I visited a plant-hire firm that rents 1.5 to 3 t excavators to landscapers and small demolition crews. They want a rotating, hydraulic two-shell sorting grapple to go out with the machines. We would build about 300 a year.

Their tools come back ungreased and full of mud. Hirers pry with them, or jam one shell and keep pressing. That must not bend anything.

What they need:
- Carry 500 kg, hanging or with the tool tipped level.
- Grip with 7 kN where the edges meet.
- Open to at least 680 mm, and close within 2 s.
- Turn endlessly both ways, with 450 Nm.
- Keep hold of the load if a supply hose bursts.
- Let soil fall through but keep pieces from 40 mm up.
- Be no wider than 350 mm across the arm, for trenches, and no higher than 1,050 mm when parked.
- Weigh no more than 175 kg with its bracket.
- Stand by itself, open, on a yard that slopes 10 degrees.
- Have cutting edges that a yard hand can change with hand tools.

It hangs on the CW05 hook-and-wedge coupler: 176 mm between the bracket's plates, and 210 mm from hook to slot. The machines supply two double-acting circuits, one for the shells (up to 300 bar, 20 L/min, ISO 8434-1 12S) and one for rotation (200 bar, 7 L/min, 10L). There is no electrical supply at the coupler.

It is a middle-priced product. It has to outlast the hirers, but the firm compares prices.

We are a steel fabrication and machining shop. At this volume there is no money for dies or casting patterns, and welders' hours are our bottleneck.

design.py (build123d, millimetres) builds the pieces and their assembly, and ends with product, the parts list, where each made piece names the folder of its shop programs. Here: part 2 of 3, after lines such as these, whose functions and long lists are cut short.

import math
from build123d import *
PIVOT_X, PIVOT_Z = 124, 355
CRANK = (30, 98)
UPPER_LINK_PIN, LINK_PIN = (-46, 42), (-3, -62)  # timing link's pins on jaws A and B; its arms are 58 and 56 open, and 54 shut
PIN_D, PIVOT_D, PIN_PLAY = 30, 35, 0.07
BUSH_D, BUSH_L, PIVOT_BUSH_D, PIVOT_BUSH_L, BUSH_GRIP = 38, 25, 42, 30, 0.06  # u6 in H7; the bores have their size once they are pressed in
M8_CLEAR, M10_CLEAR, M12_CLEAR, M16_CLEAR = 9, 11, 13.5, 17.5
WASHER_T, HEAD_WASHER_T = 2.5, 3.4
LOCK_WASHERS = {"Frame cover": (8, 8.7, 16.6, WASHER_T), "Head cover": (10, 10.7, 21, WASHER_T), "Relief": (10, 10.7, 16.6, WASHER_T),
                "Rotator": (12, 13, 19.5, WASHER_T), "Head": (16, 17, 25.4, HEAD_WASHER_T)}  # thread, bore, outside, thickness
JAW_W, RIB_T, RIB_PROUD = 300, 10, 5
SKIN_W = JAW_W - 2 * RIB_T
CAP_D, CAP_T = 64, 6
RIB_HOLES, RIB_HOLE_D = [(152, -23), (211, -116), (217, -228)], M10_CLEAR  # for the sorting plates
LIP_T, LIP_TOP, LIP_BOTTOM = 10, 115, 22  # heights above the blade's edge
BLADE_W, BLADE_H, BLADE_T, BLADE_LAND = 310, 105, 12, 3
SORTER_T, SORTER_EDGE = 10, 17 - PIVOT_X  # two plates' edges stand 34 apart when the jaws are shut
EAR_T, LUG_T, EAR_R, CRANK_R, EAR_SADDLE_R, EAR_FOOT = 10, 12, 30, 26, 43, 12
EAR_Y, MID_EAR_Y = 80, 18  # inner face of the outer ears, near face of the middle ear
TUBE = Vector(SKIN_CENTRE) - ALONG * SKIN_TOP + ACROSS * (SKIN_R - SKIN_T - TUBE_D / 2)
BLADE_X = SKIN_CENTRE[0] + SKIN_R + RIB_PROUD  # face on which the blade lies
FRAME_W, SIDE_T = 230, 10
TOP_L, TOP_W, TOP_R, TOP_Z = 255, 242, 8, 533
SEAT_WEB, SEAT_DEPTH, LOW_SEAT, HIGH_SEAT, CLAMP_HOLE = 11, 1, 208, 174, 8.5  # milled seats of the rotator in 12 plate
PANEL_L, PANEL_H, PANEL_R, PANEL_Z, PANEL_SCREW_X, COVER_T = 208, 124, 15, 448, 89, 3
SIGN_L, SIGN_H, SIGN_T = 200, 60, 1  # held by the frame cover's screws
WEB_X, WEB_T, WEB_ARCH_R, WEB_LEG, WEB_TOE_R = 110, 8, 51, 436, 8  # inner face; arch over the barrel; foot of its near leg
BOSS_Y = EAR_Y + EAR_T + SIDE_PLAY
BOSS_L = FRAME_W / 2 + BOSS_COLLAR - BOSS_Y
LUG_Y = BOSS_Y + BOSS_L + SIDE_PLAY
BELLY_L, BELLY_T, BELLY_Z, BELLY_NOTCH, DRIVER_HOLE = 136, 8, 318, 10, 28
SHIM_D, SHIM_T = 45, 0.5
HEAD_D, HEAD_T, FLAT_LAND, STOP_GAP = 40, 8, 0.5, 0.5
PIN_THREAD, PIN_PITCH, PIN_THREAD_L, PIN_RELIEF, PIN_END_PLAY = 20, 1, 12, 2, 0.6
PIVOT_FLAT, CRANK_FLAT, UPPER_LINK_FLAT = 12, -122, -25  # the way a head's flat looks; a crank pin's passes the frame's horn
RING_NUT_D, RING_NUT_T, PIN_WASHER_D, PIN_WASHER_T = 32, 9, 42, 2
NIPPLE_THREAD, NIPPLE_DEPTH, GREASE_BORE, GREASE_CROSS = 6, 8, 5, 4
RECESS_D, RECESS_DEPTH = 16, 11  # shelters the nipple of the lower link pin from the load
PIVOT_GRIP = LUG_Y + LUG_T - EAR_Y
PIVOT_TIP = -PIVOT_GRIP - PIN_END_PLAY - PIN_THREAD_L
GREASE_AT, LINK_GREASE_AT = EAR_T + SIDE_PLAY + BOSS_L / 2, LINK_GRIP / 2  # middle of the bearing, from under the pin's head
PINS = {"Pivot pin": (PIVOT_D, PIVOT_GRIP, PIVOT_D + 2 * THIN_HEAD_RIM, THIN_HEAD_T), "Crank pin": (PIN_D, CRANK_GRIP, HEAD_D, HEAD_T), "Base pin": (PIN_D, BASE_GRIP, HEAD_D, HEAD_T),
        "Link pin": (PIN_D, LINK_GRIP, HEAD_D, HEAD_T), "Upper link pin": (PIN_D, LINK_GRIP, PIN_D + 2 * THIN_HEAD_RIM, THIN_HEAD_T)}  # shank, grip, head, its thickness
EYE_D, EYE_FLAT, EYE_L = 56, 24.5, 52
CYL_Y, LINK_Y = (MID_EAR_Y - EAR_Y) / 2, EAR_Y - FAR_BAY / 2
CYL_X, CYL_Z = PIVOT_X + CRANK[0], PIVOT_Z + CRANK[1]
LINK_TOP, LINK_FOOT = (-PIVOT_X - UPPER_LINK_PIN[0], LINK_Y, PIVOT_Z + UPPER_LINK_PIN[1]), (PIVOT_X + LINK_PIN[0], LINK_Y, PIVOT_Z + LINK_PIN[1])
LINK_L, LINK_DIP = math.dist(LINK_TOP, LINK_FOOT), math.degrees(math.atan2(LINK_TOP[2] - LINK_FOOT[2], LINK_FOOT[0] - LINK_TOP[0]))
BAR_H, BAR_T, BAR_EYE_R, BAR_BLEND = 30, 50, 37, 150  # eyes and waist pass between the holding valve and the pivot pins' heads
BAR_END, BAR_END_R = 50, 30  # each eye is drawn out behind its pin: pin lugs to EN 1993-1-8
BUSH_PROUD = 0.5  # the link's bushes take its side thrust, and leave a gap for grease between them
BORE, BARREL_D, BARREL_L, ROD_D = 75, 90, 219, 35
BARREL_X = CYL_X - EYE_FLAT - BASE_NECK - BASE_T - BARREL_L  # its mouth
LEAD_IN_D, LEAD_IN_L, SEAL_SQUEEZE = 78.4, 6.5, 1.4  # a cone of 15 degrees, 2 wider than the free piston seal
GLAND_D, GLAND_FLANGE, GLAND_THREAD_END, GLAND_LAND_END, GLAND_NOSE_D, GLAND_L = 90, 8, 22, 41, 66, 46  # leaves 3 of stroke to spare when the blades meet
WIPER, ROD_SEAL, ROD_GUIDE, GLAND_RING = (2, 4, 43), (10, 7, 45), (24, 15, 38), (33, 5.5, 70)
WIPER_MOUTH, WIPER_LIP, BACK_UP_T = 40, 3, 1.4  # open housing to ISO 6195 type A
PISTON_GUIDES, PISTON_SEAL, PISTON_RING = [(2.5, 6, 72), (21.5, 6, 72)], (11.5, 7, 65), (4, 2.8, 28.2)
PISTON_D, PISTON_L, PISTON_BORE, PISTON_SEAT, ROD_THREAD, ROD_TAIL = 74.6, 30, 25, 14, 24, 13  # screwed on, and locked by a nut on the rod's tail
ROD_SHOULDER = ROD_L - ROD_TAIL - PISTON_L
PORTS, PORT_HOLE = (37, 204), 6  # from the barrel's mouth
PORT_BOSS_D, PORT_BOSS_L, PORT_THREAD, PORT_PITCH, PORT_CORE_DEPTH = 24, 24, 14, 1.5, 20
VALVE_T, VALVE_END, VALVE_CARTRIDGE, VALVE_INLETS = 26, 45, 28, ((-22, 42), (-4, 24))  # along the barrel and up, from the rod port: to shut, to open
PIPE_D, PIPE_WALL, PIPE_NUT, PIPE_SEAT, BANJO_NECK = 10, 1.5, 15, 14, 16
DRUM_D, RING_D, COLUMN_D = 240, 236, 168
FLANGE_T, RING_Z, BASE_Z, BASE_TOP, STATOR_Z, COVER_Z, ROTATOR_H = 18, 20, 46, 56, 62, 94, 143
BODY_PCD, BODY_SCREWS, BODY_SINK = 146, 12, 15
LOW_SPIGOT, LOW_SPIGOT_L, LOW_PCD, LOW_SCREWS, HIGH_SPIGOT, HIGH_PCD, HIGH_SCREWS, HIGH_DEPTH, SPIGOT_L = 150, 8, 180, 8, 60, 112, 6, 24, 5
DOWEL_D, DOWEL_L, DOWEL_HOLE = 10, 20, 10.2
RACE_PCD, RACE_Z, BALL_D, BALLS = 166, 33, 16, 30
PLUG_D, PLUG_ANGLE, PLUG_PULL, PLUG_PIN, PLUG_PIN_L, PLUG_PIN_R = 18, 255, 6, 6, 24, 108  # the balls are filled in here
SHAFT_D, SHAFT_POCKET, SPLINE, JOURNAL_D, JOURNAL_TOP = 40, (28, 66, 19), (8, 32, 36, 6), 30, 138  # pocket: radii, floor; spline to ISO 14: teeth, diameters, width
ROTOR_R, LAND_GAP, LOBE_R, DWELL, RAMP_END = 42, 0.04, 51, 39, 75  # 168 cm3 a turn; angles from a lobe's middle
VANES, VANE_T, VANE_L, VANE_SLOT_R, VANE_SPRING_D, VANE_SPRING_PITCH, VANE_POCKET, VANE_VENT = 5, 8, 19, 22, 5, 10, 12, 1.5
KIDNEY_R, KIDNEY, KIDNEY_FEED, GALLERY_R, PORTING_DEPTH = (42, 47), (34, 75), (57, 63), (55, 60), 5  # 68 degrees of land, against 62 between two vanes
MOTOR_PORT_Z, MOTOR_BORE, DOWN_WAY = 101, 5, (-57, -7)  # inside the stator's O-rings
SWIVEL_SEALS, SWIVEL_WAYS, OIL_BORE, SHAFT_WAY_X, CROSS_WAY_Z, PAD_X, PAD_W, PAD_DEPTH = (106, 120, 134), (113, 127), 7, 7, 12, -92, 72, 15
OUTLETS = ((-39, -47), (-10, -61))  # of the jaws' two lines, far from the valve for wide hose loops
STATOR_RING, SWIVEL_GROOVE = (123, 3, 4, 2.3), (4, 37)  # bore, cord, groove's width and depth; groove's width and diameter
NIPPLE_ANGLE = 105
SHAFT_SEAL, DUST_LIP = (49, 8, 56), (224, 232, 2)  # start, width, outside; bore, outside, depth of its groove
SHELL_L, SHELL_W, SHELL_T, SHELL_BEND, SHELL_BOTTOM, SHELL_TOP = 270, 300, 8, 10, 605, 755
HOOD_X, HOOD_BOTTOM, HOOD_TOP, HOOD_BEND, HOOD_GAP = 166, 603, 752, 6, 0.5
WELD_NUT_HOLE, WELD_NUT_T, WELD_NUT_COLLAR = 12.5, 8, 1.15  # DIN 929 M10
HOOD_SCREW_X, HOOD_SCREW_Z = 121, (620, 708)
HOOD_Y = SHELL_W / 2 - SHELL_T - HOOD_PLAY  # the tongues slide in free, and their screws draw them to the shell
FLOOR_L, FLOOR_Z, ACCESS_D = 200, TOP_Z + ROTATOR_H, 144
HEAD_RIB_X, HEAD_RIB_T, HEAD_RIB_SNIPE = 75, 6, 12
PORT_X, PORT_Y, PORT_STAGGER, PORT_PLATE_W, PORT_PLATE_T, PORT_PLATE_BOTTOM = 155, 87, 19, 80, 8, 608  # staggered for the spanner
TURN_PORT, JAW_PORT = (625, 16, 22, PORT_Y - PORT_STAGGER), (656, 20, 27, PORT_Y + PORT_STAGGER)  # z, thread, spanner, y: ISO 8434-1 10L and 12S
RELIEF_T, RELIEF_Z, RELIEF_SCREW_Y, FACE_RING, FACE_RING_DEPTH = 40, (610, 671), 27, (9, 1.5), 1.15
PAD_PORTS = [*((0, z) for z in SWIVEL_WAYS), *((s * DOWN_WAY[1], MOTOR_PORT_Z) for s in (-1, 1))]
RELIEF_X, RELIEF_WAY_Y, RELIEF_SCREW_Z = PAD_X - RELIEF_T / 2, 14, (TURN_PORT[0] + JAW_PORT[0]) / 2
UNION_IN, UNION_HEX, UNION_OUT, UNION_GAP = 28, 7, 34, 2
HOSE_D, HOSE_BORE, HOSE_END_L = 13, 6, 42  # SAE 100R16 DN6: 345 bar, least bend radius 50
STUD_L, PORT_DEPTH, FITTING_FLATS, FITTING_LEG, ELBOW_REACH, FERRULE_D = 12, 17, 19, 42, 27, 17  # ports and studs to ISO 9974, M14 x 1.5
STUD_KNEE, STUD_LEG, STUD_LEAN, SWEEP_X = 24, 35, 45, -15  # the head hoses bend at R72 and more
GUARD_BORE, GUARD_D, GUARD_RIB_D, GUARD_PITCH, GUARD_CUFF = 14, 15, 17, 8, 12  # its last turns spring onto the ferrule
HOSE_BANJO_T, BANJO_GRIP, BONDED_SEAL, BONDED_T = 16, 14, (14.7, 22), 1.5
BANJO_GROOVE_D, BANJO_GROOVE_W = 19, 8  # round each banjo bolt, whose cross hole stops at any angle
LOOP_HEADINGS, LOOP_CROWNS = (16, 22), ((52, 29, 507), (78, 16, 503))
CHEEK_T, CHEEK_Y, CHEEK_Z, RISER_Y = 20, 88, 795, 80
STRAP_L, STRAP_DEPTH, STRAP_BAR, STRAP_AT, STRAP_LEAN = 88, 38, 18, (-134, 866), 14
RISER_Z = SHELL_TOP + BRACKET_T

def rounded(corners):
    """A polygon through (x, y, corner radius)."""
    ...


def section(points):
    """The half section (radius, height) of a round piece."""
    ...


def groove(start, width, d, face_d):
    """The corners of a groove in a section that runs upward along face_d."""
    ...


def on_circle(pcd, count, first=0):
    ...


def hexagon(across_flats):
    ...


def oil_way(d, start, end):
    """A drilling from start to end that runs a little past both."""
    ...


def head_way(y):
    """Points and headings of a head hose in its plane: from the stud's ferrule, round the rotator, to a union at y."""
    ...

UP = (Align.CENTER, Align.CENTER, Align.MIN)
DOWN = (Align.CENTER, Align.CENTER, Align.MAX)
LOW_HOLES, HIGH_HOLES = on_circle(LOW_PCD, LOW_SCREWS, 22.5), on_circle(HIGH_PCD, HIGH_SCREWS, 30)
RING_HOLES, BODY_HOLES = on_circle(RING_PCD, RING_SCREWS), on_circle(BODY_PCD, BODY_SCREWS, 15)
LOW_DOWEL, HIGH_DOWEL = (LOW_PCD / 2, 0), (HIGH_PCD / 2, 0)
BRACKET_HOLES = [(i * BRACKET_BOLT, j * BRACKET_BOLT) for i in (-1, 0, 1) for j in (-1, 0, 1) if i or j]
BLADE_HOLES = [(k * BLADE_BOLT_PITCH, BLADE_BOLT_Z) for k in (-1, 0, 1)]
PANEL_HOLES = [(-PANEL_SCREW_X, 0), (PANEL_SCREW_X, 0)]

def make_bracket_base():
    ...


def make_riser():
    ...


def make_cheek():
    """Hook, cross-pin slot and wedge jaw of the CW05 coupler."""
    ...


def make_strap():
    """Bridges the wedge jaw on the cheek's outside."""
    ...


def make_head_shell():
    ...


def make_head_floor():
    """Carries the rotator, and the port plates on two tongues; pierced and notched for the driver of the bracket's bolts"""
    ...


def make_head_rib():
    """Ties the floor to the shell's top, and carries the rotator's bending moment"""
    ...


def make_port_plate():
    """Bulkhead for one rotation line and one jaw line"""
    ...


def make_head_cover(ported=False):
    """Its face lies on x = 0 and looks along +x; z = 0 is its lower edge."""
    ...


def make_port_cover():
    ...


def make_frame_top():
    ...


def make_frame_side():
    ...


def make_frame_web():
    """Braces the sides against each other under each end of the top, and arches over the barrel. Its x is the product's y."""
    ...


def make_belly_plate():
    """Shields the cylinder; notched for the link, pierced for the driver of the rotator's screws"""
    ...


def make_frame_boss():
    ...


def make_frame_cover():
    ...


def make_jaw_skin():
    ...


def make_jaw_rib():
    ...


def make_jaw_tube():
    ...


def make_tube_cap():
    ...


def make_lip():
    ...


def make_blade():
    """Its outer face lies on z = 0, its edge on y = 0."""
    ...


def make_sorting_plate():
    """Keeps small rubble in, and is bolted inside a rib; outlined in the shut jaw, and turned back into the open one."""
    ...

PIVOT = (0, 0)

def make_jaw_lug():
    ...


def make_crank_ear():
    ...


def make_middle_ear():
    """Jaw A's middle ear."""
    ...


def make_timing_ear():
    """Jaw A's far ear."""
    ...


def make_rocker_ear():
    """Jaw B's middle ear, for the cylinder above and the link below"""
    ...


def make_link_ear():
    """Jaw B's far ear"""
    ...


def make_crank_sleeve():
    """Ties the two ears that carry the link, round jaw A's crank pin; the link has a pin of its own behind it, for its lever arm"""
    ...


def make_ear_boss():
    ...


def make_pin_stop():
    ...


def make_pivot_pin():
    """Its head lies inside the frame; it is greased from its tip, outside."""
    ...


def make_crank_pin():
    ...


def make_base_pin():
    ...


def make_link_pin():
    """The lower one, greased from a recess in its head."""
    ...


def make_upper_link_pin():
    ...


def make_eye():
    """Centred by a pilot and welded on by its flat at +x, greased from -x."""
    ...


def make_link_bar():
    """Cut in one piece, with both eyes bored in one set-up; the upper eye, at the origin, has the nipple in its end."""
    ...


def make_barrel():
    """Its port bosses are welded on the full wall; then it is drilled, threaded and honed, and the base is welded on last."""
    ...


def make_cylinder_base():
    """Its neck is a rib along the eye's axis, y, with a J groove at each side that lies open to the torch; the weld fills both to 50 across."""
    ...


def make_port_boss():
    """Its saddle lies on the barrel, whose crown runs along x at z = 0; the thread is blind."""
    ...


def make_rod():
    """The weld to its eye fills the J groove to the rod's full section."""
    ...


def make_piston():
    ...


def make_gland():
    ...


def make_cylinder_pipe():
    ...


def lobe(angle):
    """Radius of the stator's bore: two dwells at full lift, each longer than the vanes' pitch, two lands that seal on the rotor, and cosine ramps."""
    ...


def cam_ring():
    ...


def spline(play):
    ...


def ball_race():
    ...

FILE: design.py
def make_rotator_shaft():
    """Output flange and inner race; base, rotor and cover slide on over its neck, spline and journal. The plugs of its drillings are left out"""
    race, neck, journal, land, spigot = RACE_PCD / 2 - 1.5, SHAFT_D / 2 - 0.03, JOURNAL_D / 2 - 0.03, LOW_SEAT / 2 - 2, LOW_SPIGOT / 2 - 0.08
    inner, outer, floor = SHAFT_POCKET
    ways = [p for z in SWIVEL_WAYS for p in groove(z - OIL_BORE / 2, OIL_BORE, JOURNAL_D - 4, 2 * journal)]
    with BuildPart() as part:
        revolve(section([(0, -LOW_SPIGOT_L), (spigot - 1, -LOW_SPIGOT_L), (spigot, 1 - LOW_SPIGOT_L), (spigot, 0), (land, 0), (land, 2 * SEAT_DEPTH), (DRUM_D / 2, 2 * SEAT_DEPTH), (DRUM_D / 2, FLANGE_T - 2),
                         (DRUM_D / 2 - 2, FLANGE_T), (race, FLANGE_T), (race, BASE_Z - 1), (outer, BASE_Z - 1), (outer, floor), (inner, floor), (neck, floor + inner - neck), (neck, STATOR_Z), (journal, STATOR_Z),
                         *ways, (journal, JOURNAL_TOP), (0, JOURNAL_TOP)]), Axis.Z)
        extrude(spline(0), COVER_Z - STATOR_Z - 0.5)
        revolve(ball_race(), Axis.Z, mode=Mode.SUBTRACT)
        with Locations(LOW_HOLES):
            Cylinder(6, FLANGE_T, align=UP, mode=Mode.SUBTRACT)
        with Locations(LOW_DOWEL):
            Cylinder(DOWEL_D / 2 - 0.01, DOWEL_L / 2, align=UP, mode=Mode.SUBTRACT)
        for side, z, outlet in zip((-1, 1), SWIVEL_WAYS, OUTLETS):  # the jaws' oil ways
            with Locations((*outlet, -LOW_SPIGOT_L)):
                Cylinder(PORT_THREAD / 2, PORT_DEPTH, align=UP, mode=Mode.SUBTRACT)
                Cylinder(OIL_BORE / 2 + 1, LOW_SPIGOT_L + CROSS_WAY_Z + OIL_BORE / 2, align=UP, mode=Mode.SUBTRACT)
            add(oil_way(HOSE_BORE - 0.5, (*outlet, CROSS_WAY_Z), (side * SHAFT_WAY_X, 0, CROSS_WAY_Z)), mode=Mode.SUBTRACT)
            add(oil_way(HOSE_BORE, *((side * SHAFT_WAY_X, 0, h) for h in (CROSS_WAY_Z, z))), mode=Mode.SUBTRACT)
            with Locations((side * SHAFT_WAY_X, 0, z)):
                Cylinder(HOSE_BORE / 2 - 0.25, journal, rotation=(0, 90 * side, 0), align=UP, mode=Mode.SUBTRACT)
    return part.part


def make_rotator_rotor():
    with BuildPart() as part:
        with Locations((0, 0, (STATOR_Z + COVER_Z) / 2)):
            Cylinder(ROTOR_R, COVER_Z - STATOR_Z - 0.1)
            with PolarLocations(VANE_SLOT_R, VANES):
                Box(ROTOR_R, VANE_T + 0.1, COVER_Z - STATOR_Z, align=(Align.MIN, Align.CENTER, Align.CENTER), mode=Mode.SUBTRACT)
        extrude(spline(0.02), COVER_Z - STATOR_Z, mode=Mode.SUBTRACT)
    return part.part


def outer_race():
    """With the hole for the plug's pin."""
    inner, outer, floor = DUST_LIP[0] / 2, DUST_LIP[1] / 2, RING_Z + DUST_LIP[2]
    with BuildPart() as part:
        revolve(section([(RACE_PCD / 2 + 1.5, RING_Z), (inner, RING_Z), (inner, floor), (outer, floor), (outer, RING_Z), (RING_D / 2, RING_Z), (RING_D / 2, BASE_Z), (RACE_PCD / 2 + 1.5, BASE_Z)]), Axis.Z)
        revolve(ball_race(), Axis.Z, mode=Mode.SUBTRACT)
        with Locations(Rot(0, 0, PLUG_ANGLE) * Pos(PLUG_PIN_R, 0, BASE_Z)):
            Hole(PLUG_PIN / 2, PLUG_PIN_L)
    return part.part


def on_rim(angle):
    return Rot(0, 0, angle) * Pos(RING_D / 2, 0, RACE_Z) * Rot(0, 90, 0)


def make_rotator_ring():
    with BuildPart() as part:
        add(outer_race())
        with Locations(RING_HOLES):
            Hole(6, BASE_Z)
        with Locations(on_rim(NIPPLE_ANGLE)):
            Hole(NIPPLE_THREAD / 2, NIPPLE_DEPTH)
            Hole(GREASE_CROSS / 2, (RING_D - RACE_PCD) / 2)
        with Locations(on_rim(PLUG_ANGLE)):
            CounterSinkHole(PLUG_D / 2, PLUG_D / 2 + 1, RING_D / 4, 90)
    return part.part


def make_rotator_plug():
    """Closes the filling hole, and is ground with the race; its centre hole takes a puller."""
    with BuildPart() as part:
        add(outer_race())
        with Locations(on_rim(PLUG_ANGLE)):
            Cylinder(PLUG_D / 2 - 0.01, RING_D / 4, align=DOWN, mode=Mode.INTERSECT)
            Hole(PLUG_PULL / 2, PLUG_PULL)
    return part.part


def make_rotator_balls():
    with BuildPart() as part:
        with Locations((0, 0, RACE_Z)):
            Cylinder(RACE_PCD / 2 + 2, 4)
            Hole(RACE_PCD / 2 - 2)
            with PolarLocations(RACE_PCD / 2, BALLS):
                Sphere(BALL_D / 2, rotation=(90, 0, 0))
    return part.part


def porting(z, way, gallery_end):
    """Two kidney ports and the gallery that feeds them, milled into a face against the stator. way: 1 on the ramps after each lobe, -1 on those before."""
    sectors = [(GALLERY_R, (way * KIDNEY_FEED[0] if way > 0 else -KIDNEY_FEED[1], gallery_end))]
    for lobe_at in (0, 180):
        sectors += [(radii, sorted(lobe_at + way * a for a in arc)) for radii, arc in ((KIDNEY_R, KIDNEY), ((KIDNEY_R[1] - 1, GALLERY_R[0] + 1), KIDNEY_FEED))]
    with BuildPart() as part:
        for (inner, outer), (start, end) in sectors:
            revolve(Rot(0, 0, start) * section(groove(z, PORTING_DEPTH, 2 * outer, 2 * inner)), Axis.Z, end - start)
    return part.part


def make_rotator_base():
    """Lower cover of the motor, screwed to the outer race."""
    with BuildPart() as part:
        revolve(section([(SHAFT_D / 2, BASE_Z), (RING_D / 2, BASE_Z), (RING_D / 2, BASE_TOP - 2), (RING_D / 2 - 2, BASE_TOP), (COLUMN_D / 2 + 5, BASE_TOP), (COLUMN_D / 2, BASE_TOP + 5),
                         (COLUMN_D / 2, STATOR_Z), (SHAFT_D / 2, STATOR_Z), *groove(*SHAFT_SEAL, SHAFT_D)[::-1]]), Axis.Z)
        with Locations(RING_HOLES):
            Hole(M12_CLEAR / 2, STATOR_Z)
        with Locations(BODY_HOLES):
            Hole(5)
        add(porting(STATOR_Z - PORTING_DEPTH, 1, 180 + KIDNEY_FEED[1]), mode=Mode.SUBTRACT)
    return part.part


def make_rotator_stator():
    """Cam ring with two lobes."""
    with BuildPart() as part:
        with BuildSketch(Plane.XY.offset(STATOR_Z)):
            Circle(COLUMN_D / 2)
            add(cam_ring(), mode=Mode.SUBTRACT)
            with Locations(BODY_HOLES):
                Circle(M10_CLEAR / 2, mode=Mode.SUBTRACT)
            with Locations(DOWN_WAY):
                Circle(MOTOR_BORE / 2, mode=Mode.SUBTRACT)
        extrude(amount=COVER_Z - STATOR_Z)
        bore, _, width, depth = STATOR_RING
        for z in (STATOR_Z, COVER_Z - depth):
            revolve(section(groove(z, depth, bore + 2 * width, bore)), Axis.Z, mode=Mode.SUBTRACT)
    return part.part


def make_rotator_cover():
    """Port cover with the swivel's bore, the pad for the relief block and the upper mounting face."""
    seals = [p for z in SWIVEL_SEALS for p in groove(z - SWIVEL_GROOVE[0] / 2, *SWIVEL_GROOVE, JOURNAL_D)]
    spigot, top = HIGH_SPIGOT / 2 - 0.05, ROTATOR_H + SPIGOT_L
    x, y = DOWN_WAY
    with BuildPart() as part:
        with Locations((0, 0, COVER_Z)):
            Cylinder(COLUMN_D / 2, ROTATOR_H - COVER_Z, align=UP)
            Box(-PAD_X, PAD_W, RELIEF_Z[1] - TOP_Z - COVER_Z, align=(Align.MAX, Align.CENTER, Align.MIN))
        revolve(section([(0, ROTATOR_H), (spigot, ROTATOR_H), (spigot, top - 1), (spigot - 1, top), (0, top)]), Axis.Z)
        revolve(section([(0, COVER_Z), (JOURNAL_D / 2, COVER_Z), *seals, (JOURNAL_D / 2, JOURNAL_TOP + 1), (0, JOURNAL_TOP + 1)]), Axis.Z, mode=Mode.SUBTRACT)
        with Locations((0, 0, ROTATOR_H)):
            with Locations(HIGH_HOLES):
                Hole(8, HIGH_DEPTH)
            with Locations(HIGH_DOWEL):
                Hole(DOWEL_D / 2 - 0.01, DOWEL_L / 2)
            with Locations(BODY_HOLES):
                CounterBoreHole(M10_CLEAR / 2, 8.5, BODY_SINK)
        add(porting(COVER_Z, -1, math.degrees(math.atan2(-y, x)) + 3), mode=Mode.SUBTRACT)
        with Locations((x, y, COVER_Z), (x, -y, COVER_Z)):  # to the stator's down way, and to the cover's own gallery
            Cylinder(MOTOR_BORE / 2, MOTOR_PORT_Z - COVER_Z + 3, align=UP, mode=Mode.SUBTRACT)
        for at, z, d, depth in [*((0, z, OIL_BORE, -PAD_X) for z in SWIVEL_WAYS), *((s * y, MOTOR_PORT_Z, MOTOR_BORE - 0.5, x - PAD_X) for s in (-1, 1)),
                                *((s * RELIEF_SCREW_Y, RELIEF_SCREW_Z - TOP_Z, 10, PAD_DEPTH) for s in (-1, 1))]:
            with Locations((PAD_X, at, z)):
                Cylinder(d / 2, depth, rotation=(0, 90, 0), align=UP, mode=Mode.SUBTRACT)
    return part.part


def vane_root(angle):
    """Radius of the inner edge of a vane that bears on the stator at this angle."""
    return lobe(angle) - VANE_L - 0.05


def make_rotator_vane():
    """A groove between the two lips of its tip vents the room under it."""
    with BuildPart() as part:
        extrude(rounded([(0, -VANE_T / 2, 0), (VANE_L, -VANE_T / 2, 3.9), (VANE_L, VANE_T / 2, 3.9), (0, VANE_T / 2, 0)]), (COVER_Z - STATOR_Z) / 2 - 0.05, both=True)
        with Locations((VANE_L, 0, 0)):
            Box(2, VANE_VENT + 0.1, COVER_Z - STATOR_Z, mode=Mode.SUBTRACT)
        with Locations([(0, 0, k * VANE_SPRING_PITCH) for k in (-1, 0, 1)]):
            Cylinder(VANE_SPRING_D / 2 + 0.2, VANE_POCKET, rotation=(0, 90, 0), align=UP, mode=Mode.SUBTRACT)
        Cylinder(VANE_VENT / 2, VANE_L, rotation=(0, 90, 0), align=UP, mode=Mode.SUBTRACT)
    return part.part


# ================================================================ other bought parts
def ring(bore, outside, length):
    with BuildPart() as part:
        Cylinder(outside / 2, length, align=UP)
        Hole(bore / 2)
    return part.part


def o_ring(bore, cord):
    with BuildPart() as part:
        Torus((bore + cord) / 2, cord / 2)
    return part.part


def hex_bolt(d, length):
    flats, high = {8: (13, 5.3), 10: (16, 6.4), 12: (18, 7.5)}[d]
    with BuildPart() as part:
        extrude(hexagon(flats), high)
        revolve(section([(0, 0), (flats, 0), (flats, high - flats * 0.29), (flats / 2, high), (0, high)]), Axis.Z, mode=Mode.INTERSECT)
        Cylinder(d / 2, length, align=DOWN)
    return part.part


def cap_screw(d, length):
    head, key = {10: (16, 8), 12: (18, 10), 16: (24, 14)}[d]
    with BuildPart() as part:
        Cylinder(head / 2, d, align=UP)
        chamfer(edges().sort_by(Axis.Z)[-1], d / 10)
        extrude(Pos(0, 0, d) * hexagon(key), -0.55 * d, mode=Mode.SUBTRACT)
        Cylinder(d / 2, length, align=DOWN)
    return part.part


def make_blade_bolt():
    with BuildPart() as part:
        revolve(section([(0, 0), (13.44, 0), (6, -7.44), (6, -40), (0, -40)]), Axis.Z)
        extrude(hexagon(8), -4.5, mode=Mode.SUBTRACT)
    return part.part


def nut(d, flats, high, collar=0):
    with BuildPart() as part:
        extrude(hexagon(flats), high)
        revolve(section([(0, 0), (flats / 2, 0), (flats * 0.6, flats * 0.06), (flats * 0.6, high - flats * 0.06), (flats / 2, high), (0, high)]), Axis.Z, mode=Mode.INTERSECT)
        if collar:
            with Locations((0, 0, high)):
                Cylinder(flats * 0.47, collar, align=UP)
            chamfer(edges().sort_by(Axis.Z)[-1], collar / 3)
        Hole(d / 2)
    return part.part


def make_weld_nut():
    with BuildPart() as part:
        add(nut(10, 17, WELD_NUT_T))
        Cylinder(WELD_NUT_HOLE / 2 - 0.1, WELD_NUT_T + WELD_NUT_COLLAR, align=UP)
        Hole(5)
    return part.part


def make_wiper():
    """Its heel sits in the gland's groove, and its lip stands out through the open mouth."""
    start, width, d = WIPER
    r, tip = ROD_D / 2, start - WIPER_LIP
    with BuildPart() as part:
        revolve(section([(r - 0.4, tip), (r + 0.8, tip), (WIPER_MOUTH / 2 - 0.2, start), (d / 2, start), (d / 2, start + width), (r + 0.5, start + width), (r + 0.5, start)]), Axis.Z)
    return part.part


def make_ring_nut():
    with BuildPart() as part:
        Cylinder(RING_NUT_D / 2, RING_NUT_T, align=UP)
        chamfer(edges().sort_by(Axis.Z)[-1], 2)
        Hole(PIN_THREAD / 2)
        with PolarLocations(RING_NUT_D / 2, 4):
            Box(4, 4, RING_NUT_T, align=UP, mode=Mode.SUBTRACT)
    return part.part


def greased_bush(bore, outside, length):
    """With a grease groove inside, fed through two holes from a groove outside."""
    r, mid = (outside + BUSH_GRIP) / 2, length / 2 - 2
    with BuildPart() as part:
        revolve(section([(bore / 2 + 0.5, 0), (r - 0.5, 0), (r, 1.5), *groove(mid, 4, outside - 1.5, 2 * r), (r, length - 1.5), (r - 0.5, length), (bore / 2 + 0.5, length), (bore / 2, length - 0.5),
                         *groove(mid, 4, bore + 1.5, bore)[::-1], (bore / 2, 0.5)]), Axis.Z)
        with Locations((0, 0, length / 2)):
            Cylinder(1.5, 2 * outside, rotation=(90, 0, 0), mode=Mode.SUBTRACT)
    return part.part


def make_nipple():
    with BuildPart() as part:
        extrude(hexagon(7), 3)
        revolve(section([(0, -5.5), (NIPPLE_THREAD / 2, -5.5), (NIPPLE_THREAD / 2, 0), (2.2, 3), (2.2, 6), (3.25, 7.5), (3.25, 8.5), (2, 10.5), (0, 10.5)]), Axis.Z)
    return part.part


def make_load_sign():
    with BuildPart() as part:
        with BuildSketch():
            RectangleRounded(SIGN_L, SIGN_H, 5)
            with Locations(PANEL_HOLES):
                Circle(M8_CLEAR / 2, mode=Mode.SUBTRACT)
        extrude(amount=SIGN_T)
    return part.part


def make_relief_block():
    """Its flange face lies on x = 0; z = 0 is its underside. The bores of its two cartridges are left out"""
    low, high = RELIEF_Z
    with BuildPart() as part:
        Box(RELIEF_T, PAD_W, high - low, align=(Align.MAX, Align.CENTER, Align.MIN))
        for z, *_ in (TURN_PORT, JAW_PORT):
            extrude(Plane.YZ.offset(-RELIEF_T) * Pos(0, z - low) * hexagon(22), -18)  # relief cartridges
            with Locations([Location((-RELIEF_T / 2, s * PAD_W / 2, z - low), (-90 * s, 0, 0)) for s in (-1, 1)]):
                Hole(PORT_THREAD / 2, PORT_DEPTH)
        with Locations(Plane.YZ), Locations([(s * RELIEF_SCREW_Y, RELIEF_SCREW_Z - low) for s in (-1, 1)]):
            Hole(M10_CLEAR / 2)
        with Locations(Plane.YZ), Locations([(y, TOP_Z + z - low) for y, z in PAD_PORTS]):
            Hole(FACE_RING[0] / 2 + FACE_RING[1], FACE_RING_DEPTH)
        for s, way in zip((-1, 1), SWIVEL_WAYS):
            for (z, *_), y, outlet in ((TURN_PORT, -s * DOWN_WAY[1], (0, -s * DOWN_WAY[1], TOP_Z + MOTOR_PORT_Z - low)), (JAW_PORT, s * RELIEF_WAY_Y, (0, 0, TOP_Z + way - low))):
                add(oil_way(OIL_BORE, (-RELIEF_T / 2, s * PAD_W / 2, z - low), (-RELIEF_T / 2, y, z - low)), mode=Mode.SUBTRACT)
                add(oil_way(HOSE_BORE, (-RELIEF_T / 2, y, z - low), outlet), mode=Mode.SUBTRACT)
    return part.part


def make_holding_valve():
    """z = 0 lies on the rod port's boss, and -y is up; the shutting line passes the cartridge to the pipe. Poppet and pilot bores are left out"""
    (shut_x, shut_up), (open_x, open_up) = VALVE_INLETS
    back, top, bend = shut_x - 12, shut_up + 12, VALVE_END - 12
    with BuildPart() as part:
        extrude(rounded([(x, -up, r) for x, up, r in [(-13, -13, 12), (VALVE_END, -13, 2), (VALVE_END, shut_up, 2), (0, top, 2), (back, top, 11), (back, open_up + 6, 11), (-13, 8, 0)]]), VALVE_T)
        extrude(Plane.YZ.offset(VALVE_END) * Pos(0, VALVE_T / 2) * hexagon(19), PIPE_NUT)
        extrude(Plane.YZ.offset(VALVE_END) * Pos(-VALVE_CARTRIDGE, VALVE_T / 2) * hexagon(22), 24)  # overcentre cartridge
        with Locations((VALVE_END + PIPE_NUT, 0, VALVE_T / 2)):
            Cylinder(PIPE_D / 2, PIPE_SEAT, rotation=(0, -90, 0), align=UP, mode=Mode.SUBTRACT)
            Cylinder(OIL_BORE / 2, VALVE_END + PIPE_NUT - bend, rotation=(0, -90, 0), align=UP, mode=Mode.SUBTRACT)
        Hole(PORT_THREAD / 2 + 0.1)
        with Locations((0, 0, VALVE_T / 2)):
            Cylinder(BANJO_GROOVE_D / 2, BANJO_GROOVE_W, mode=Mode.SUBTRACT)
        with Locations([(x, -up, VALVE_T) for x, up in VALVE_INLETS]):
            Hole(PORT_THREAD / 2, PORT_DEPTH)
            Hole(OIL_BORE / 2 + 1, VALVE_T - 3)
        add(oil_way(HOSE_BORE, (open_x, -open_up, OIL_BORE), (0, -PORT_THREAD / 2, VALVE_T / 2)), mode=Mode.SUBTRACT)
        add(oil_way(HOSE_BORE, (shut_x, -shut_up, OIL_BORE), (bend, 7 - shut_up, VALVE_T / 2)), mode=Mode.SUBTRACT)
        add(oil_way(OIL_BORE + 1, (bend, 7 - shut_up, VALVE_T / 2), (bend, 0, VALVE_T / 2)), mode=Mode.SUBTRACT)
    return part.part


def make_banjo_eye():
    with BuildPart() as part:
        Cylinder(PORT_BOSS_D / 2, VALVE_T, align=UP)
        with Locations((0, 0, VALVE_T / 2)):
            Cylinder(8, BANJO_NECK, rotation=(0, 90, 0), align=UP)
        extrude(Plane.YZ.offset(BANJO_NECK) * Pos(0, VALVE_T / 2) * hexagon(19), PIPE_NUT)
        with Locations((0, 0, VALVE_T / 2)):
            Cylinder(PIPE_D / 2 - PIPE_WALL, BANJO_NECK + PIPE_NUT, rotation=(0, 90, 0), align=UP, mode=Mode.SUBTRACT)
            Cylinder(BANJO_GROOVE_D / 2, BANJO_GROOVE_W, mode=Mode.SUBTRACT)
        with Locations((BANJO_NECK + PIPE_NUT, 0, VALVE_T / 2)):
            Cylinder(PIPE_D / 2, PIPE_SEAT, rotation=(0, -90, 0), align=UP, mode=Mode.SUBTRACT)
        Hole(PORT_THREAD / 2 + 0.1)
    return part.part


def banjo_bolt(eye):
    """For an eye of this height between two bonded seals."""
    with BuildPart() as part:
        extrude(hexagon(FITTING_FLATS), 6)
        Cylinder(PORT_THREAD / 2, eye + 2 * BONDED_T + BANJO_GRIP, align=DOWN)
        with Locations((0, 0, -BONDED_T - eye / 2)):
            Cylinder(3, PORT_BOSS_D, rotation=(0, 90, 0), mode=Mode.SUBTRACT)
        with Locations((0, 0, -6)):
            Cylinder(4, 2 * VALVE_T, align=DOWN, mode=Mode.SUBTRACT)
    return part.part


def make_hose_banjo():
    """Its ferrule points along +x."""
    with BuildPart() as part:
        Cylinder(PORT_BOSS_D / 2, HOSE_BANJO_T, align=UP)
        with Locations((0, 0, HOSE_BANJO_T / 2)):
            Cylinder(6, FITTING_LEG, rotation=(0, 90, 0), align=UP)
            with Locations((FITTING_LEG, 0, 0)):
                Cylinder(FERRULE_D / 2, FITTING_LEG - PORT_BOSS_D / 2 - 3, rotation=(0, -90, 0), align=UP)
            Cylinder(HOSE_BORE / 2, FITTING_LEG, rotation=(0, 90, 0), align=UP, mode=Mode.SUBTRACT)
            Cylinder(BANJO_GROOVE_D / 2, BANJO_GROOVE_W, mode=Mode.SUBTRACT)
            Hole(PORT_THREAD / 2 + 0.1)
    return part.part


def bent_end(knee, leg, lean):
    """Stud, swivel nut and bent hose end as one; the ferrule leans toward +x."""
    with BuildPart() as part:
        Cylinder(PORT_THREAD / 2, STUD_L, align=DOWN)
        extrude(hexagon(FITTING_FLATS), 17)
        Cylinder(5.5, knee, align=UP)
        with Locations(Pos(0, 0, knee) * Rot(0, lean, 0)):
            Sphere(6.5, rotation=(90, 0, 0))
            Cylinder(5, leg, align=UP)
            with Locations((0, 0, leg)):
                Cylinder(FERRULE_D / 2, 26, align=DOWN)
            Cylinder(HOSE_BORE / 2, leg, align=UP, mode=Mode.SUBTRACT)
        add(oil_way(OIL_BORE, (0, 0, -STUD_L), (0, 0, knee)), mode=Mode.SUBTRACT)
    return part.part

def make_hose_guard():
    _, level, turn, middle, end = head_way(TURN_PORT[3])
    spine = Wire([Edge.make_line(level[0], turn[0]), Edge.make_tangent_arc(*turn, middle[0]), Edge.make_tangent_arc(*middle, end[0])])
    turns = int(spine.length / GUARD_PITCH)
    with BuildPart() as part:
        sweep(Plane(level[0], z_dir=level[1]) * Face(Wire.make_circle(GUARD_D / 2)), spine)
        with Locations([Plane(spine @ t, z_dir=spine % t) for t in ((k + 0.5) / turns for k in range(turns))]):
            Cylinder(GUARD_RIB_D / 2, GUARD_PITCH * 0.6)
        with Locations(Plane(end[0], z_dir=end[1]).offset(-1)):
            Cylinder(FERRULE_D / 2 + 1.5, GUARD_CUFF, align=UP)
        sweep(Plane(level[0], z_dir=level[1]) * Face(Wire.make_circle(GUARD_BORE / 2)), spine, mode=Mode.SUBTRACT)
        with Locations(Plane(end[0], z_dir=end[1])):
            Cylinder(FERRULE_D / 2 - 0.04, GUARD_CUFF, align=UP, mode=Mode.SUBTRACT)
    return part.part


def hose_end(thread, flats):
    """Swivel nut with its crimped ferrule."""
    with BuildPart() as part:
        extrude(hexagon(flats), 16)
        Cylinder(FERRULE_D / 2, HOSE_END_L, align=UP)
        Cylinder(thread / 2, 8, align=UP, mode=Mode.SUBTRACT)
        Hole(HOSE_BORE / 2)
    return part.part


def union(thread, flats):
    """Bulkhead union with 24 degree cones to ISO 8434-1."""
    with BuildPart() as part:
        extrude(hexagon(flats), UNION_HEX)
        revolve(section([(0, -UNION_IN), (thread / 2, -UNION_IN), (thread / 2, UNION_OUT - 1), (thread / 2 - 1, UNION_OUT), (0, UNION_OUT)]), Axis.Z)
        with Locations((0, 0, UNION_OUT)):
            CounterSinkHole(4, thread / 4 + 2.15, counter_sink_angle=24)
    return part.part


# ================================================================ places
SIDES = (-1, 1)
FACING = {"+x": Rot(0, 90, 0), "-x": Rot(0, -90, 0), "+y": Rot(-90, 0, 0), "-y": Rot(90, 0, 0), "+z": Rot(0, 0, 0), "-z": Rot(180, 0, 0)}


def facing(way, x, y, z):
    return Pos(x, y, z) * FACING[way]


def along_y(side, x, y, z):
    """Own z along side * y, at side * y."""
    return Pos(x, side * y, z) * Rot(-90 * side, 0, 0)


def upright(y, thickness, z=0):
    """A plate in the product's x and z that reaches from y to y + thickness."""
    return Pos(0, y + thickness, z) * Rot(90, 0, 0)


def across(side, x, y, z, thickness):
    """A plate centred on x, with its own x along side * y and its own y upward."""
    return Plane((x - side * thickness / 2, y, z), x_dir=(0, side, 0), z_dir=(side, 0, 0)).location


def on_jaw(jaw, y, thickness=0):
    """A plate of jaw -1 (A) or 1 (B) that reaches from y to y + thickness."""
    return Pos(jaw * PIVOT_X, y + thickness * (jaw > 0), PIVOT_Z) * Rot(0, 0, 90 - 90 * jaw) * Rot(90, 0, 0)


def on_blade(jaw, x, y, depth):
    """On the blade's plane, depth inside its outer face; own z points into the jaw."""
    return Rot(0, 0, 90 - 90 * jaw) * Plane((PIVOT_X + BLADE_X + BLADE_T - depth, 0, 0), x_dir=(0, -1, 0), z_dir=(-1, 0, 0)).location * Pos(x, y)


def pin_place(jaw, point, y, side, flat):
    """A pin's head on the face at y that looks along side * y; its flat looks toward the angle flat, in the jaw's plane."""
    x_dir = (jaw * math.cos(math.radians(flat)), 0, math.sin(math.radians(flat)))
    return Plane((jaw * (PIVOT_X + point[0]), y, PIVOT_Z + point[1]), x_dir=x_dir, z_dir=(0, side, 0)).location


def past_pin(place, grip, lift=0):
    return place * Pos(0, 0, -grip - PIN_END_PLAY - lift) * Rot(180, 0, 0)


def names(piece, *numbers):
    return [f"{piece}-{n}" for n in numbers]


def every(piece, count):
    return names(piece, *range(1, count + 1))


if __name__ == "__main__":
    pivot_pins = [pin_place(jaw, PIVOT, s * EAR_Y, -s, PIVOT_FLAT) for jaw in SIDES for s in SIDES]
    crank_pin = pin_place(-1, CRANK, EAR_Y + EAR_T, 1, CRANK_FLAT)
    base_pin = pin_place(1, CRANK, -EAR_Y - EAR_T, -1, CRANK_FLAT)
    link_pin, upper_link_pin = pin_place(1, LINK_PIN, MID_EAR_Y, -1, 0), pin_place(-1, UPPER_LINK_PIN, MID_EAR_Y, -1, UPPER_LINK_FLAT)  # they come out inside the frame
    pins = [(place, *PINS[piece][:2]) for place, piece in (*((p, "Pivot pin") for p in pivot_pins), (crank_pin, "Crank pin"), (base_pin, "Base pin"), (link_pin, "Link pin"), (upper_link_pin, "Upper link pin"))]
    link = Pos(LINK_TOP) * Rot(0, LINK_DIP, 0) * Rot(90, 0, 0)
    link_nipple = link * facing("-x", -BAR_END, 0, 0)
    eyes = [Pos(-CYL_X, CYL_Y, CYL_Z) * Rot(90, 0, 0), Pos(CYL_X, CYL_Y, CYL_Z) * Rot(90, 0, 180)]
    bearings = [*((place, EYE_L / 2) for place in eyes), *((link * Pos(x, 0), BAR_T / 2 + BUSH_PROUD) for x in (0, LINK_L))]
    barrel = facing("+x", BARREL_X, CYL_Y, CYL_Z)
    gland, rod = barrel * Pos(0, 0, -GLAND_FLANGE), facing("+x", EYE_FLAT - CYL_X, CYL_Y, CYL_Z)
    piston = rod * Pos(0, 0, ROD_SHOULDER)
    valve_y = CYL_Y + BARREL_D / 2 + PORT_BOSS_L + BONDED_T
    rod_port, base_port = (BARREL_X + z for z in PORTS)
    cylinder_ports = [facing("+y", x, valve_y - BONDED_T, CYL_Z) for x in (rod_port, base_port)]
    inlets = [facing("+y", rod_port + x, valve_y + VALVE_T, CYL_Z + up) for x, up in VALVE_INLETS]
    hose_ports = [Pos(*at, TOP_Z - LOW_SPIGOT_L) * Rot(0, 0, heading) * FACING["-z"] for at, heading in zip(OUTLETS, LOOP_HEADINGS)]
    rotator = Pos(0, 0, TOP_Z)
    hoods = [Rot(0, 0, 90 - 90 * s) * Pos(HOOD_X, 0, HOOD_BOTTOM) for s in SIDES]
    hood_screws = [(s, i * HOOD_SCREW_X, z) for i in SIDES for s in SIDES for z in HOOD_SCREW_Z]
    panel_screws = [(s, x) for s in SIDES for x, _ in PANEL_HOLES]
    blade_bolts = [(jaw, *hole) for jaw in SIDES for hole in BLADE_HOLES]
    vane_angles, vane_z = [360 * k / VANES for k in range(VANES)], TOP_Z + (STATOR_Z + COVER_Z) / 2
    vane_springs = [[(a, vane_z + k * VANE_SPRING_PITCH) for a in vane_angles if math.isclose(lobe(a), LOBE_R) == out for k in (-1, 0, 1)] for out in (True, False)]

    riser, cheek, strap, head_rib, port_plate = make_riser(), make_cheek(), make_strap(), make_head_rib(), make_port_plate()
    frame_side, frame_web, frame_boss, frame_cover = make_frame_side(), make_frame_web(), make_frame_boss(), make_frame_cover()
    skin, rib, tube, cap, lip, blade = make_jaw_skin(), make_jaw_rib(), make_jaw_tube(), make_tube_cap(), make_lip(), make_blade()
    lug, crank_ear, ear_boss, pin_stop, pivot_pin = make_jaw_lug(), make_crank_ear(), make_ear_boss(), make_pin_stop(), make_pivot_pin()
    eye, port_boss, nipple, ring_nut = make_eye(), make_port_boss(), make_nipple(), make_ring_nut()
    bush, pivot_bush = greased_bush(PIN_D, BUSH_D, BUSH_L), greased_bush(PIVOT_D, PIVOT_BUSH_D, PIVOT_BUSH_L)
    hose_banjo, hose_bolt, valve_bolt, bonded_seal = make_hose_banjo(), banjo_bolt(HOSE_BANJO_T), banjo_bolt(VALVE_T), ring(*BONDED_SEAL, BONDED_T)
    lock_washer = {place: ring(*sizes) for place, (_, *sizes) in LOCK_WASHERS.items()}
    plain_washer, pin_washer = ring(13, 24, WASHER_T), ring(PIN_THREAD + 0.2, PIN_WASHER_D, PIN_WASHER_T)
    lock_nut, weld_nut, shim, blade_bolt = nut(12, 18, 10.8, 3.6), make_weld_nut(), ring(PIVOT_D + 0.1, SHIM_D, SHIM_T), make_blade_bolt()
    bracket_bolt, flange_bolt, hood_screw, panel_screw = hex_bolt(12, 40), hex_bolt(12, 30), hex_bolt(10, 25), hex_bolt(8, 16)
    ring_screw, body_screw, relief_screw, head_screw = cap_screw(12, 25), cap_screw(10, 80), cap_screw(10, 55), cap_screw(16, 35)
    dowel = Solid.make_cylinder(DOWEL_D / 2, DOWEL_L)
    sorting_plate, sorting_bolt, load_sign = make_sorting_plate(), hex_bolt(10, 20), make_load_sign()
    face_ring, hose_stud, elbow, hose_guard = o_ring(*FACE_RING), bent_end(STUD_KNEE, STUD_LEG, STUD_LEAN), bent_end(ELBOW_REACH, FITTING_LEG, 90), make_hose_guard()
    turn_union, jaw_union = union(*TURN_PORT[1:3]), union(*JAW_PORT[1:3])
    turn_nut, jaw_nut, turn_end, jaw_end = nut(16, 24, 8), nut(20, 30, 10), hose_end(TURN_PORT[1], 19), hose_end(JAW_PORT[1], 24)
    piston_guide = ring(PISTON_GUIDES[0][2], BORE - 0.05, PISTON_GUIDES[0][1] - 0.2)
    vane = make_rotator_vane()
    coils = [ring(VANE_SPRING_D - 1.2, VANE_SPRING_D, vane_root(places[0][0]) + VANE_POCKET - VANE_SLOT_R) for places in vane_springs]
    stator_ring, swivel_seal = o_ring(*STATOR_RING[:2]), ring(JOURNAL_D - 1.2, SWIVEL_GROOVE[1], 2.8)

    assembly = Compound(children=[
        Pos(0, 0, SHELL_TOP) * make_head_shell(),  # Head shell-1
        Pos(0, 0, FLOOR_Z) * make_head_floor(),  # Head floor-1
        *[across(s, s * (HEAD_RIB_X + HEAD_RIB_T / 2), 0, FLOOR_Z + SEAT_WEB, HEAD_RIB_T) * head_rib for s in SIDES],  # Head rib
        *[across(s, PORT_X - PORT_PLATE_T / 2, s * PORT_Y, FLOOR_Z, PORT_PLATE_T) * port_plate for s in SIDES],  # Port plate
        hoods[0] * make_head_cover(),  # Head cover-1
        hoods[1] * make_port_cover(),  # Port cover-1
        *[along_y(s, x, HOOD_Y - COVER_T - WELD_NUT_T, z) * weld_nut for s, x, z in hood_screws],  # Weld nut
        *[along_y(s, x, SHELL_W / 2, z) * lock_washer["Head cover"] for s, x, z in hood_screws],  # Head cover washer
        *[along_y(s, x, SHELL_W / 2 + WASHER_T, z) * hood_screw for s, x, z in hood_screws],  # Head cover screw
        Pos(0, 0, SHELL_TOP) * make_bracket_base(),  # Bracket base-1
        *[upright(s * (RISER_Y + CHEEK_T / 2) - CHEEK_T / 2, CHEEK_T, RISER_Z) * riser for s in SIDES],  # Riser
        *[upright(s * (CHEEK_Y + CHEEK_T / 2) - CHEEK_T / 2, CHEEK_T, CHEEK_Z) * cheek for s in SIDES],  # Cheek
        *[Pos(STRAP_AT[0], s * (CHEEK_Y + CHEEK_T), STRAP_AT[1]) * Rot(0, -STRAP_LEAN, 0) * Plane((0, 0, 0), x_dir=(0, 0, -s), z_dir=(1, 0, 0)).location * Pos(0, 0, -CHEEK_T / 2) * strap for s in SIDES],  # Strap
        *[facing("-z", x, y, SHELL_TOP - SHELL_T - WASHER_T) * bracket_bolt for x, y in BRACKET_HOLES],  # Bracket bolt
        *[Pos(x, y, z) * plain_washer for z in (RISER_Z, SHELL_TOP - SHELL_T - WASHER_T) for x, y in BRACKET_HOLES],  # Bracket washer
        *[Pos(x, y, RISER_Z + WASHER_T) * lock_nut for x, y in BRACKET_HOLES],  # Bracket nut
        rotator * make_rotator_shaft(),  # Rotator shaft-1
        rotator * make_rotator_rotor(),  # Rotator rotor-1
        rotator * make_rotator_ring(),  # Rotator ring-1
        rotator * make_rotator_plug(),  # Rotator plug-1
        rotator * Rot(0, 0, PLUG_ANGLE) * Pos(PLUG_PIN_R, 0, BASE_Z - PLUG_PIN_L) * Solid.make_cylinder(PLUG_PIN / 2, PLUG_PIN_L),  # Rotator plug pin-1
        rotator * make_rotator_balls(),  # Rotator balls-1
        rotator * make_rotator_base(),  # Rotator base-1
        rotator * make_rotator_stator(),  # Rotator stator-1
        rotator * make_rotator_cover(),  # Rotator cover-1
        *[Rot(0, 0, a) * Pos(vane_root(a), 0, vane_z) * vane for a in vane_angles],  # Rotator vane
        *[Rot(0, 0, a) * facing("+x", VANE_SLOT_R, 0, z) * coils[0] for a, z in vane_springs[0]],  # Vane spring out
        *[Rot(0, 0, a) * facing("+x", VANE_SLOT_R, 0, z) * coils[1] for a, z in vane_springs[1]],  # Vane spring in
        rotator * Pos(0, 0, SHAFT_SEAL[0]) * ring(SHAFT_D - 0.06, SHAFT_SEAL[2], SHAFT_SEAL[1]),  # Rotator shaft seal-1
        rotator * Pos(0, 0, FLANGE_T) * ring(*DUST_LIP[:2], RING_Z + DUST_LIP[2] - FLANGE_T),  # Rotator dust lip-1
        *[rotator * Pos(0, 0, z) * stator_ring for z in (STATOR_Z + STATOR_RING[3] / 2, COVER_Z - STATOR_RING[3] / 2)],  # Rotator O-ring
        *[rotator * Pos(0, 0, z - 1.4) * swivel_seal for z in SWIVEL_SEALS],  # Rotator swivel seal
        *[rotator * Pos(x, y, BASE_TOP) * ring_screw for x, y in RING_HOLES],  # Race screw
        *[rotator * Pos(x, y, ROTATOR_H - BODY_SINK) * body_screw for x, y in BODY_HOLES],  # Motor screw
        *[Pos(*at, z - DOWEL_L / 2) * dowel for at, z in ((LOW_DOWEL, TOP_Z), (HIGH_DOWEL, FLOOR_Z))],  # Dowel
        *[facing("-z", x, y, TOP_Z - SEAT_WEB) * lock_washer["Rotator"] for x, y in LOW_HOLES],  # Rotator washer
        *[Pos(x, y, FLOOR_Z + SEAT_WEB) * lock_washer["Head"] for x, y in HIGH_HOLES],  # Head washer
        *[facing("-z", x, y, TOP_Z - SEAT_WEB - WASHER_T) * flange_bolt for x, y in LOW_HOLES],  # Rotator bolt
        *[Pos(x, y, FLOOR_Z + SEAT_WEB + HEAD_WASHER_T) * head_screw for x, y in HIGH_HOLES],  # Head screw
        Pos(PAD_X, 0, RELIEF_Z[0]) * make_relief_block(),  # Relief block-1
        *[facing("-x", PAD_X - FACE_RING_DEPTH / 2, y, TOP_Z + z) * face_ring for y, z in PAD_PORTS],  # Relief O-ring
        *[facing("-x", PAD_X - RELIEF_T, s * RELIEF_SCREW_Y, RELIEF_SCREW_Z) * lock_washer["Relief"] for s in SIDES],  # Relief washer
        *[facing("-x", PAD_X - RELIEF_T - WASHER_T, s * RELIEF_SCREW_Y, RELIEF_SCREW_Z) * relief_screw for s in SIDES],  # Relief screw
        *[along_y(s, RELIEF_X, PAD_W / 2, z) * hose_stud for z, *_ in (TURN_PORT, JAW_PORT) for s in SIDES],  # Hose stud
        *[Pos(0, 0, TURN_PORT[0]) * Rot(90 - 90 * s, 0, 0) * hose_guard for s in SIDES],  # Hose guard
        *[facing("+x", PORT_X, s * TURN_PORT[3], TURN_PORT[0]) * Rot(0, 0, 90) * turn_union for s in SIDES],  # Rotation union
        *[facing("+x", PORT_X, s * JAW_PORT[3], JAW_PORT[0]) * Rot(0, 0, 90) * jaw_union for s in SIDES],  # Jaw union
        *[facing("-x", PORT_X - PORT_PLATE_T, s * TURN_PORT[3], TURN_PORT[0]) * Rot(0, 0, 90) * turn_nut for s in SIDES],  # Rotation union nut
        *[facing("-x", PORT_X - PORT_PLATE_T, s * JAW_PORT[3], JAW_PORT[0]) * Rot(0, 0, 90) * jaw_nut for s in SIDES],  # Jaw union nut
        *[facing("-x", PORT_X - UNION_IN + 8, s * TURN_PORT[3], TURN_PORT[0]) * turn_end for s in SIDES],  # Rotation hose end
        *[facing("-x", PORT_X - UNION_IN + 8, s * JAW_PORT[3], JAW_PORT[0]) * jaw_end for s in SIDES],  # Jaw hose end
        Pos(0, 0, TOP_Z) * make_frame_top(),  # Frame top-1
        *[upright(s * (FRAME_W - SIDE_T) / 2 - SIDE_T / 2, SIDE_T, PIVOT_Z) * frame_side for s in SIDES],  # Frame side
        *[across(1, s * (WEB_X + WEB_T / 2), 0, 0, WEB_T) * frame_web for s in SIDES],  # Frame web
        Pos(0, 0, BELLY_Z) * make_belly_plate(),  # Belly plate-1
        *[along_y(-s, jaw * PIVOT_X, -BOSS_Y - BOSS_L, PIVOT_Z) * frame_boss for jaw in SIDES for s in SIDES],  # Frame boss
        *[along_y(s, 0, FRAME_W / 2, PANEL_Z) * frame_cover for s in SIDES],  # Frame cover
        *[along_y(s, 0, FRAME_W / 2 + COVER_T, PANEL_Z) * load_sign for s in SIDES],  # Load sign
        *[along_y(s, x, FRAME_W / 2 + COVER_T + SIGN_T, PANEL_Z) * lock_washer["Frame cover"] for s, x in panel_screws],  # Frame cover washer
        *[along_y(s, x, FRAME_W / 2 + COVER_T + SIGN_T + WASHER_T, PANEL_Z) * panel_screw for s, x in panel_screws],  # Frame cover screw
        *[on_jaw(jaw, 0) * Pos(TUBE) * tube for jaw in SIDES],  # Jaw tube
        *[on_jaw(jaw, 0) * skin for jaw in SIDES],  # Jaw skin
        *[on_jaw(jaw, y, RIB_T) * rib for jaw in SIDES for y in (-JAW_W / 2, SKIN_W / 2)],  # Jaw rib
        *[on_jaw(jaw, y, CAP_T) * Pos(TUBE) * cap for jaw in SIDES for y in (-JAW_W / 2 - CAP_T, JAW_W / 2)],  # Tube cap
        *[on_jaw(jaw, y, LUG_T) * lug for jaw in SIDES for y in (-LUG_Y - LUG_T, LUG_Y)],  # Jaw lug
        *[on_jaw(jaw, -EAR_Y - EAR_T, EAR_T) * crank_ear for jaw in SIDES],  # Crank ear
        on_jaw(-1, MID_EAR_Y, EAR_T) * make_middle_ear(),  # Middle ear-1
        on_jaw(-1, EAR_Y, EAR_T) * make_timing_ear(),  # Timing ear-1
        facing("-y", -CYL_X, EAR_Y, CYL_Z) * make_crank_sleeve(),  # Crank sleeve-1
        on_jaw(1, MID_EAR_Y, EAR_T) * make_rocker_ear(),  # Rocker ear-1
        on_jaw(1, EAR_Y, EAR_T) * make_link_ear(),  # Link ear-1
        *[facing(way, jaw * CYL_X, y, CYL_Z) * ear_boss for jaw in SIDES for way, y in (("+y", -EAR_Y), ("-y", MID_EAR_Y))],  # Ear boss
        *[place * Pos(d / 2 + FLAT_LAND + STOP_GAP, 0) * pin_stop for place, d, _ in pins],  # Pin stop
        *[on_blade(jaw, 0, 0, BLADE_T) * lip for jaw in SIDES],  # Lip
        *[on_blade(jaw, 0, 0, 0) * blade for jaw in SIDES],  # Blade
        *[on_blade(*at, 0.06) * Rot(180, 0, 0) * blade_bolt for at in blade_bolts],  # Blade bolt
        *[on_blade(*at, BLADE_T + LIP_T) * lock_nut for at in blade_bolts],  # Blade nut
        *[on_jaw(jaw, y, SORTER_T) * sorting_plate for jaw in SIDES for y in (-SKIN_W / 2, SKIN_W / 2 - SORTER_T)],  # Sorting plate
        *[along_y(s, jaw * (PIVOT_X + x), JAW_W / 2, PIVOT_Z + z) * sorting_bolt for jaw in SIDES for s in SIDES for x, z in RIB_HOLES],  # Sorting plate bolt
        *[place * pivot_pin for place in pivot_pins],  # Pivot pin
        crank_pin * make_crank_pin(),  # Crank pin-1
        base_pin * make_base_pin(),  # Base pin-1
        link_pin * make_link_pin(),  # Link pin-1
        upper_link_pin * make_upper_link_pin(),  # Upper link pin-1
        *[past_pin(place, grip) * pin_washer for place, _, grip in pins],  # Pin washer
        *[past_pin(place, grip, PIN_WASHER_T) * ring_nut for place, _, grip in pins],  # Ring nut
        *[place * Pos(0, 0, LUG_T - PIVOT_GRIP) * shim for place in pivot_pins],  # Shim
        *[place * Pos(0, 0, -GREASE_AT - PIVOT_BUSH_L / 2) * pivot_bush for place in pivot_pins],  # Pivot bush
        *[place * Pos(0, 0, z) * bush for place, half in bearings for z in (-half, half - BUSH_L)],  # Bush
        *[place * facing("-z", 0, 0, PIVOT_TIP) * nipple for place in pivot_pins],  # Nipple
        *[place * facing("-x", -EYE_D / 2, 0, 0) * nipple for place in eyes],  # Nipple
        link_nipple * nipple,  # Nipple-7
        link_pin * Pos(0, 0, HEAD_T - RECESS_DEPTH) * nipple,  # Nipple-8
        rotator * on_rim(NIPPLE_ANGLE) * nipple,  # Nipple-9
        *[place * eye for place in eyes],  # Eye
        link * make_link_bar(),  # Link bar-1
        barrel * make_barrel(),  # Barrel-1
        barrel * Pos(0, 0, BARREL_L) * make_cylinder_base(),  # Cylinder base-1
        *[facing("+y", x, CYL_Y + BARREL_D / 2, CYL_Z) * port_boss for x in (rod_port, base_port)],  # Port boss
        gland * make_gland(),  # Gland-1
        gland * make_wiper(),  # Wiper-1
        gland * Pos(0, 0, ROD_SEAL[0] + 0.5) * ring(ROD_D - SEAL_SQUEEZE, ROD_SEAL[2], ROD_SEAL[1] - 1.5),  # Rod seal-1
        gland * Pos(0, 0, ROD_GUIDE[0] + 0.1) * ring(ROD_D + 0.05, ROD_GUIDE[2], ROD_GUIDE[1] - 0.2),  # Rod guide ring-1
        gland * Pos(0, 0, GLAND_RING[0]) * ring(GLAND_RING[2], BORE, BACK_UP_T),  # Gland back-up ring-1
        gland * Pos(0, 0, GLAND_RING[0] + (GLAND_RING[1] + BACK_UP_T) / 2) * o_ring(GLAND_RING[2], 3),  # Gland O-ring-1
        rod * make_rod(),  # Rod-1
        piston * make_piston(),  # Piston-1
        piston * Pos(0, 0, PISTON_SEAL[0] + 0.75) * ring(PISTON_SEAL[2], BORE + SEAL_SQUEEZE, PISTON_SEAL[1] - 1.5),  # Piston seal-1
        *[piston * Pos(0, 0, start + 0.1) * piston_guide for start, *_ in PISTON_GUIDES],  # Piston guide ring
        piston * Pos(0, 0, PISTON_RING[0] + PISTON_RING[1] / 2) * o_ring(24.5, 2),  # Piston O-ring-1
        piston * Pos(0, 0, PISTON_L) * nut(ROD_THREAD, 36, 12),  # Piston nut-1
        facing("+y", rod_port, valve_y, CYL_Z) * make_holding_valve(),  # Holding valve-1
        facing("+y", base_port, valve_y, CYL_Z) * Rot(0, 0, 180) * make_banjo_eye(),  # Banjo eye-1
        facing("+x", rod_port + VALVE_END + PIPE_NUT - PIPE_SEAT, valve_y + VALVE_T / 2, CYL_Z) * make_cylinder_pipe(),  # Cylinder pipe-1
        *[port * Pos(0, 0, VALVE_T + 2 * BONDED_T) * valve_bolt for port in cylinder_ports],  # Banjo bolt
        *[port * Pos(0, 0, BONDED_T) * hose_banjo for port in hose_ports],  # Hose banjo
        *[port * Pos(0, 0, HOSE_BANJO_T + 2 * BONDED_T) * hose_bolt for port in hose_ports],  # Hose banjo bolt
        *[port * Pos(0, 0, z) * bonded_seal for port in hose_ports for z in (0, BONDED_T + HOSE_BANJO_T)],  # Bonded seal
        *[port * Pos(0, 0, z) * bonded_seal for port in cylinder_ports for z in (0, BONDED_T + VALVE_T)],  # Bonded seal
        *[inlet * elbow for inlet in inlets],  # Elbow
    ])

    # ============================================================ product
    DARK, ORANGE, ZINC = "#33383e paint", "#e8480f paint", "zinc steel"
    S355, WEAR, ALLOY = "structural steel S355", "wear steel 450 HB", "alloy steel 42CrMo4"
    ROTATOR = "hydraulic rotator for rigid mounting: vane motor 168 cm3, 450 Nm at 200 bar, slewing race for 11 kNm static, two-way swivel"

    def made(material, finish, *pieces):
        return {p: {"folder": p.lower().replace(" ", "_"), "material": material, "finish": finish} for p in pieces}

    def bought(name, grams, material="mild steel S235", finish=ZINC, threads=(), **more):
        return {"bought": name, "grams": grams, "material": material, "finish": finish, "threads": list(threads), **more}

    def seal(name, grams):
        return bought(name, grams, "rubber NBR", "black rubber")

    def thread(male, d, pitch, start, end):
        return {"male": male, "d": d, "pitch": pitch, "from": list(start), "to": list(end)}

    def stud(d, pitch, length):
        return thread(True, d, pitch, (0, 0, 0), (0, 0, -length))

    def tapped(d, pitch, holes, start, end):
        return [thread(False, d, pitch, (*at, start), (*at, end)) for at in holes]

    def radial(angle, r, z):
        return [*on_circle(2 * r, 1, angle)[0], z]

    JAW_BAR, GRIP_BAR, TURN_BAR, TURN_TORQUE, GRIP_FORCE, PAYLOAD = 300, 220, 200, 450, 7000, 500  # the jaws' lines bear JAW_BAR, and work at GRIP_BAR
    thrust = round(GRIP_BAR / 10 * math.pi * BORE ** 2 / 4, -2)
    SPRING_STATES = ("out", "in")
    springs = [(f"Vane spring {state}-{n}", a, z) for state, places in zip(SPRING_STATES, vane_springs) for n, (a, z) in enumerate(places, 1)]
    vanes = {a: f"vane {k}" for k, a in enumerate(vane_angles, 1)}
    nipple_way = Vector(1, 0).rotate(Axis.Z, NIPPLE_ANGLE)
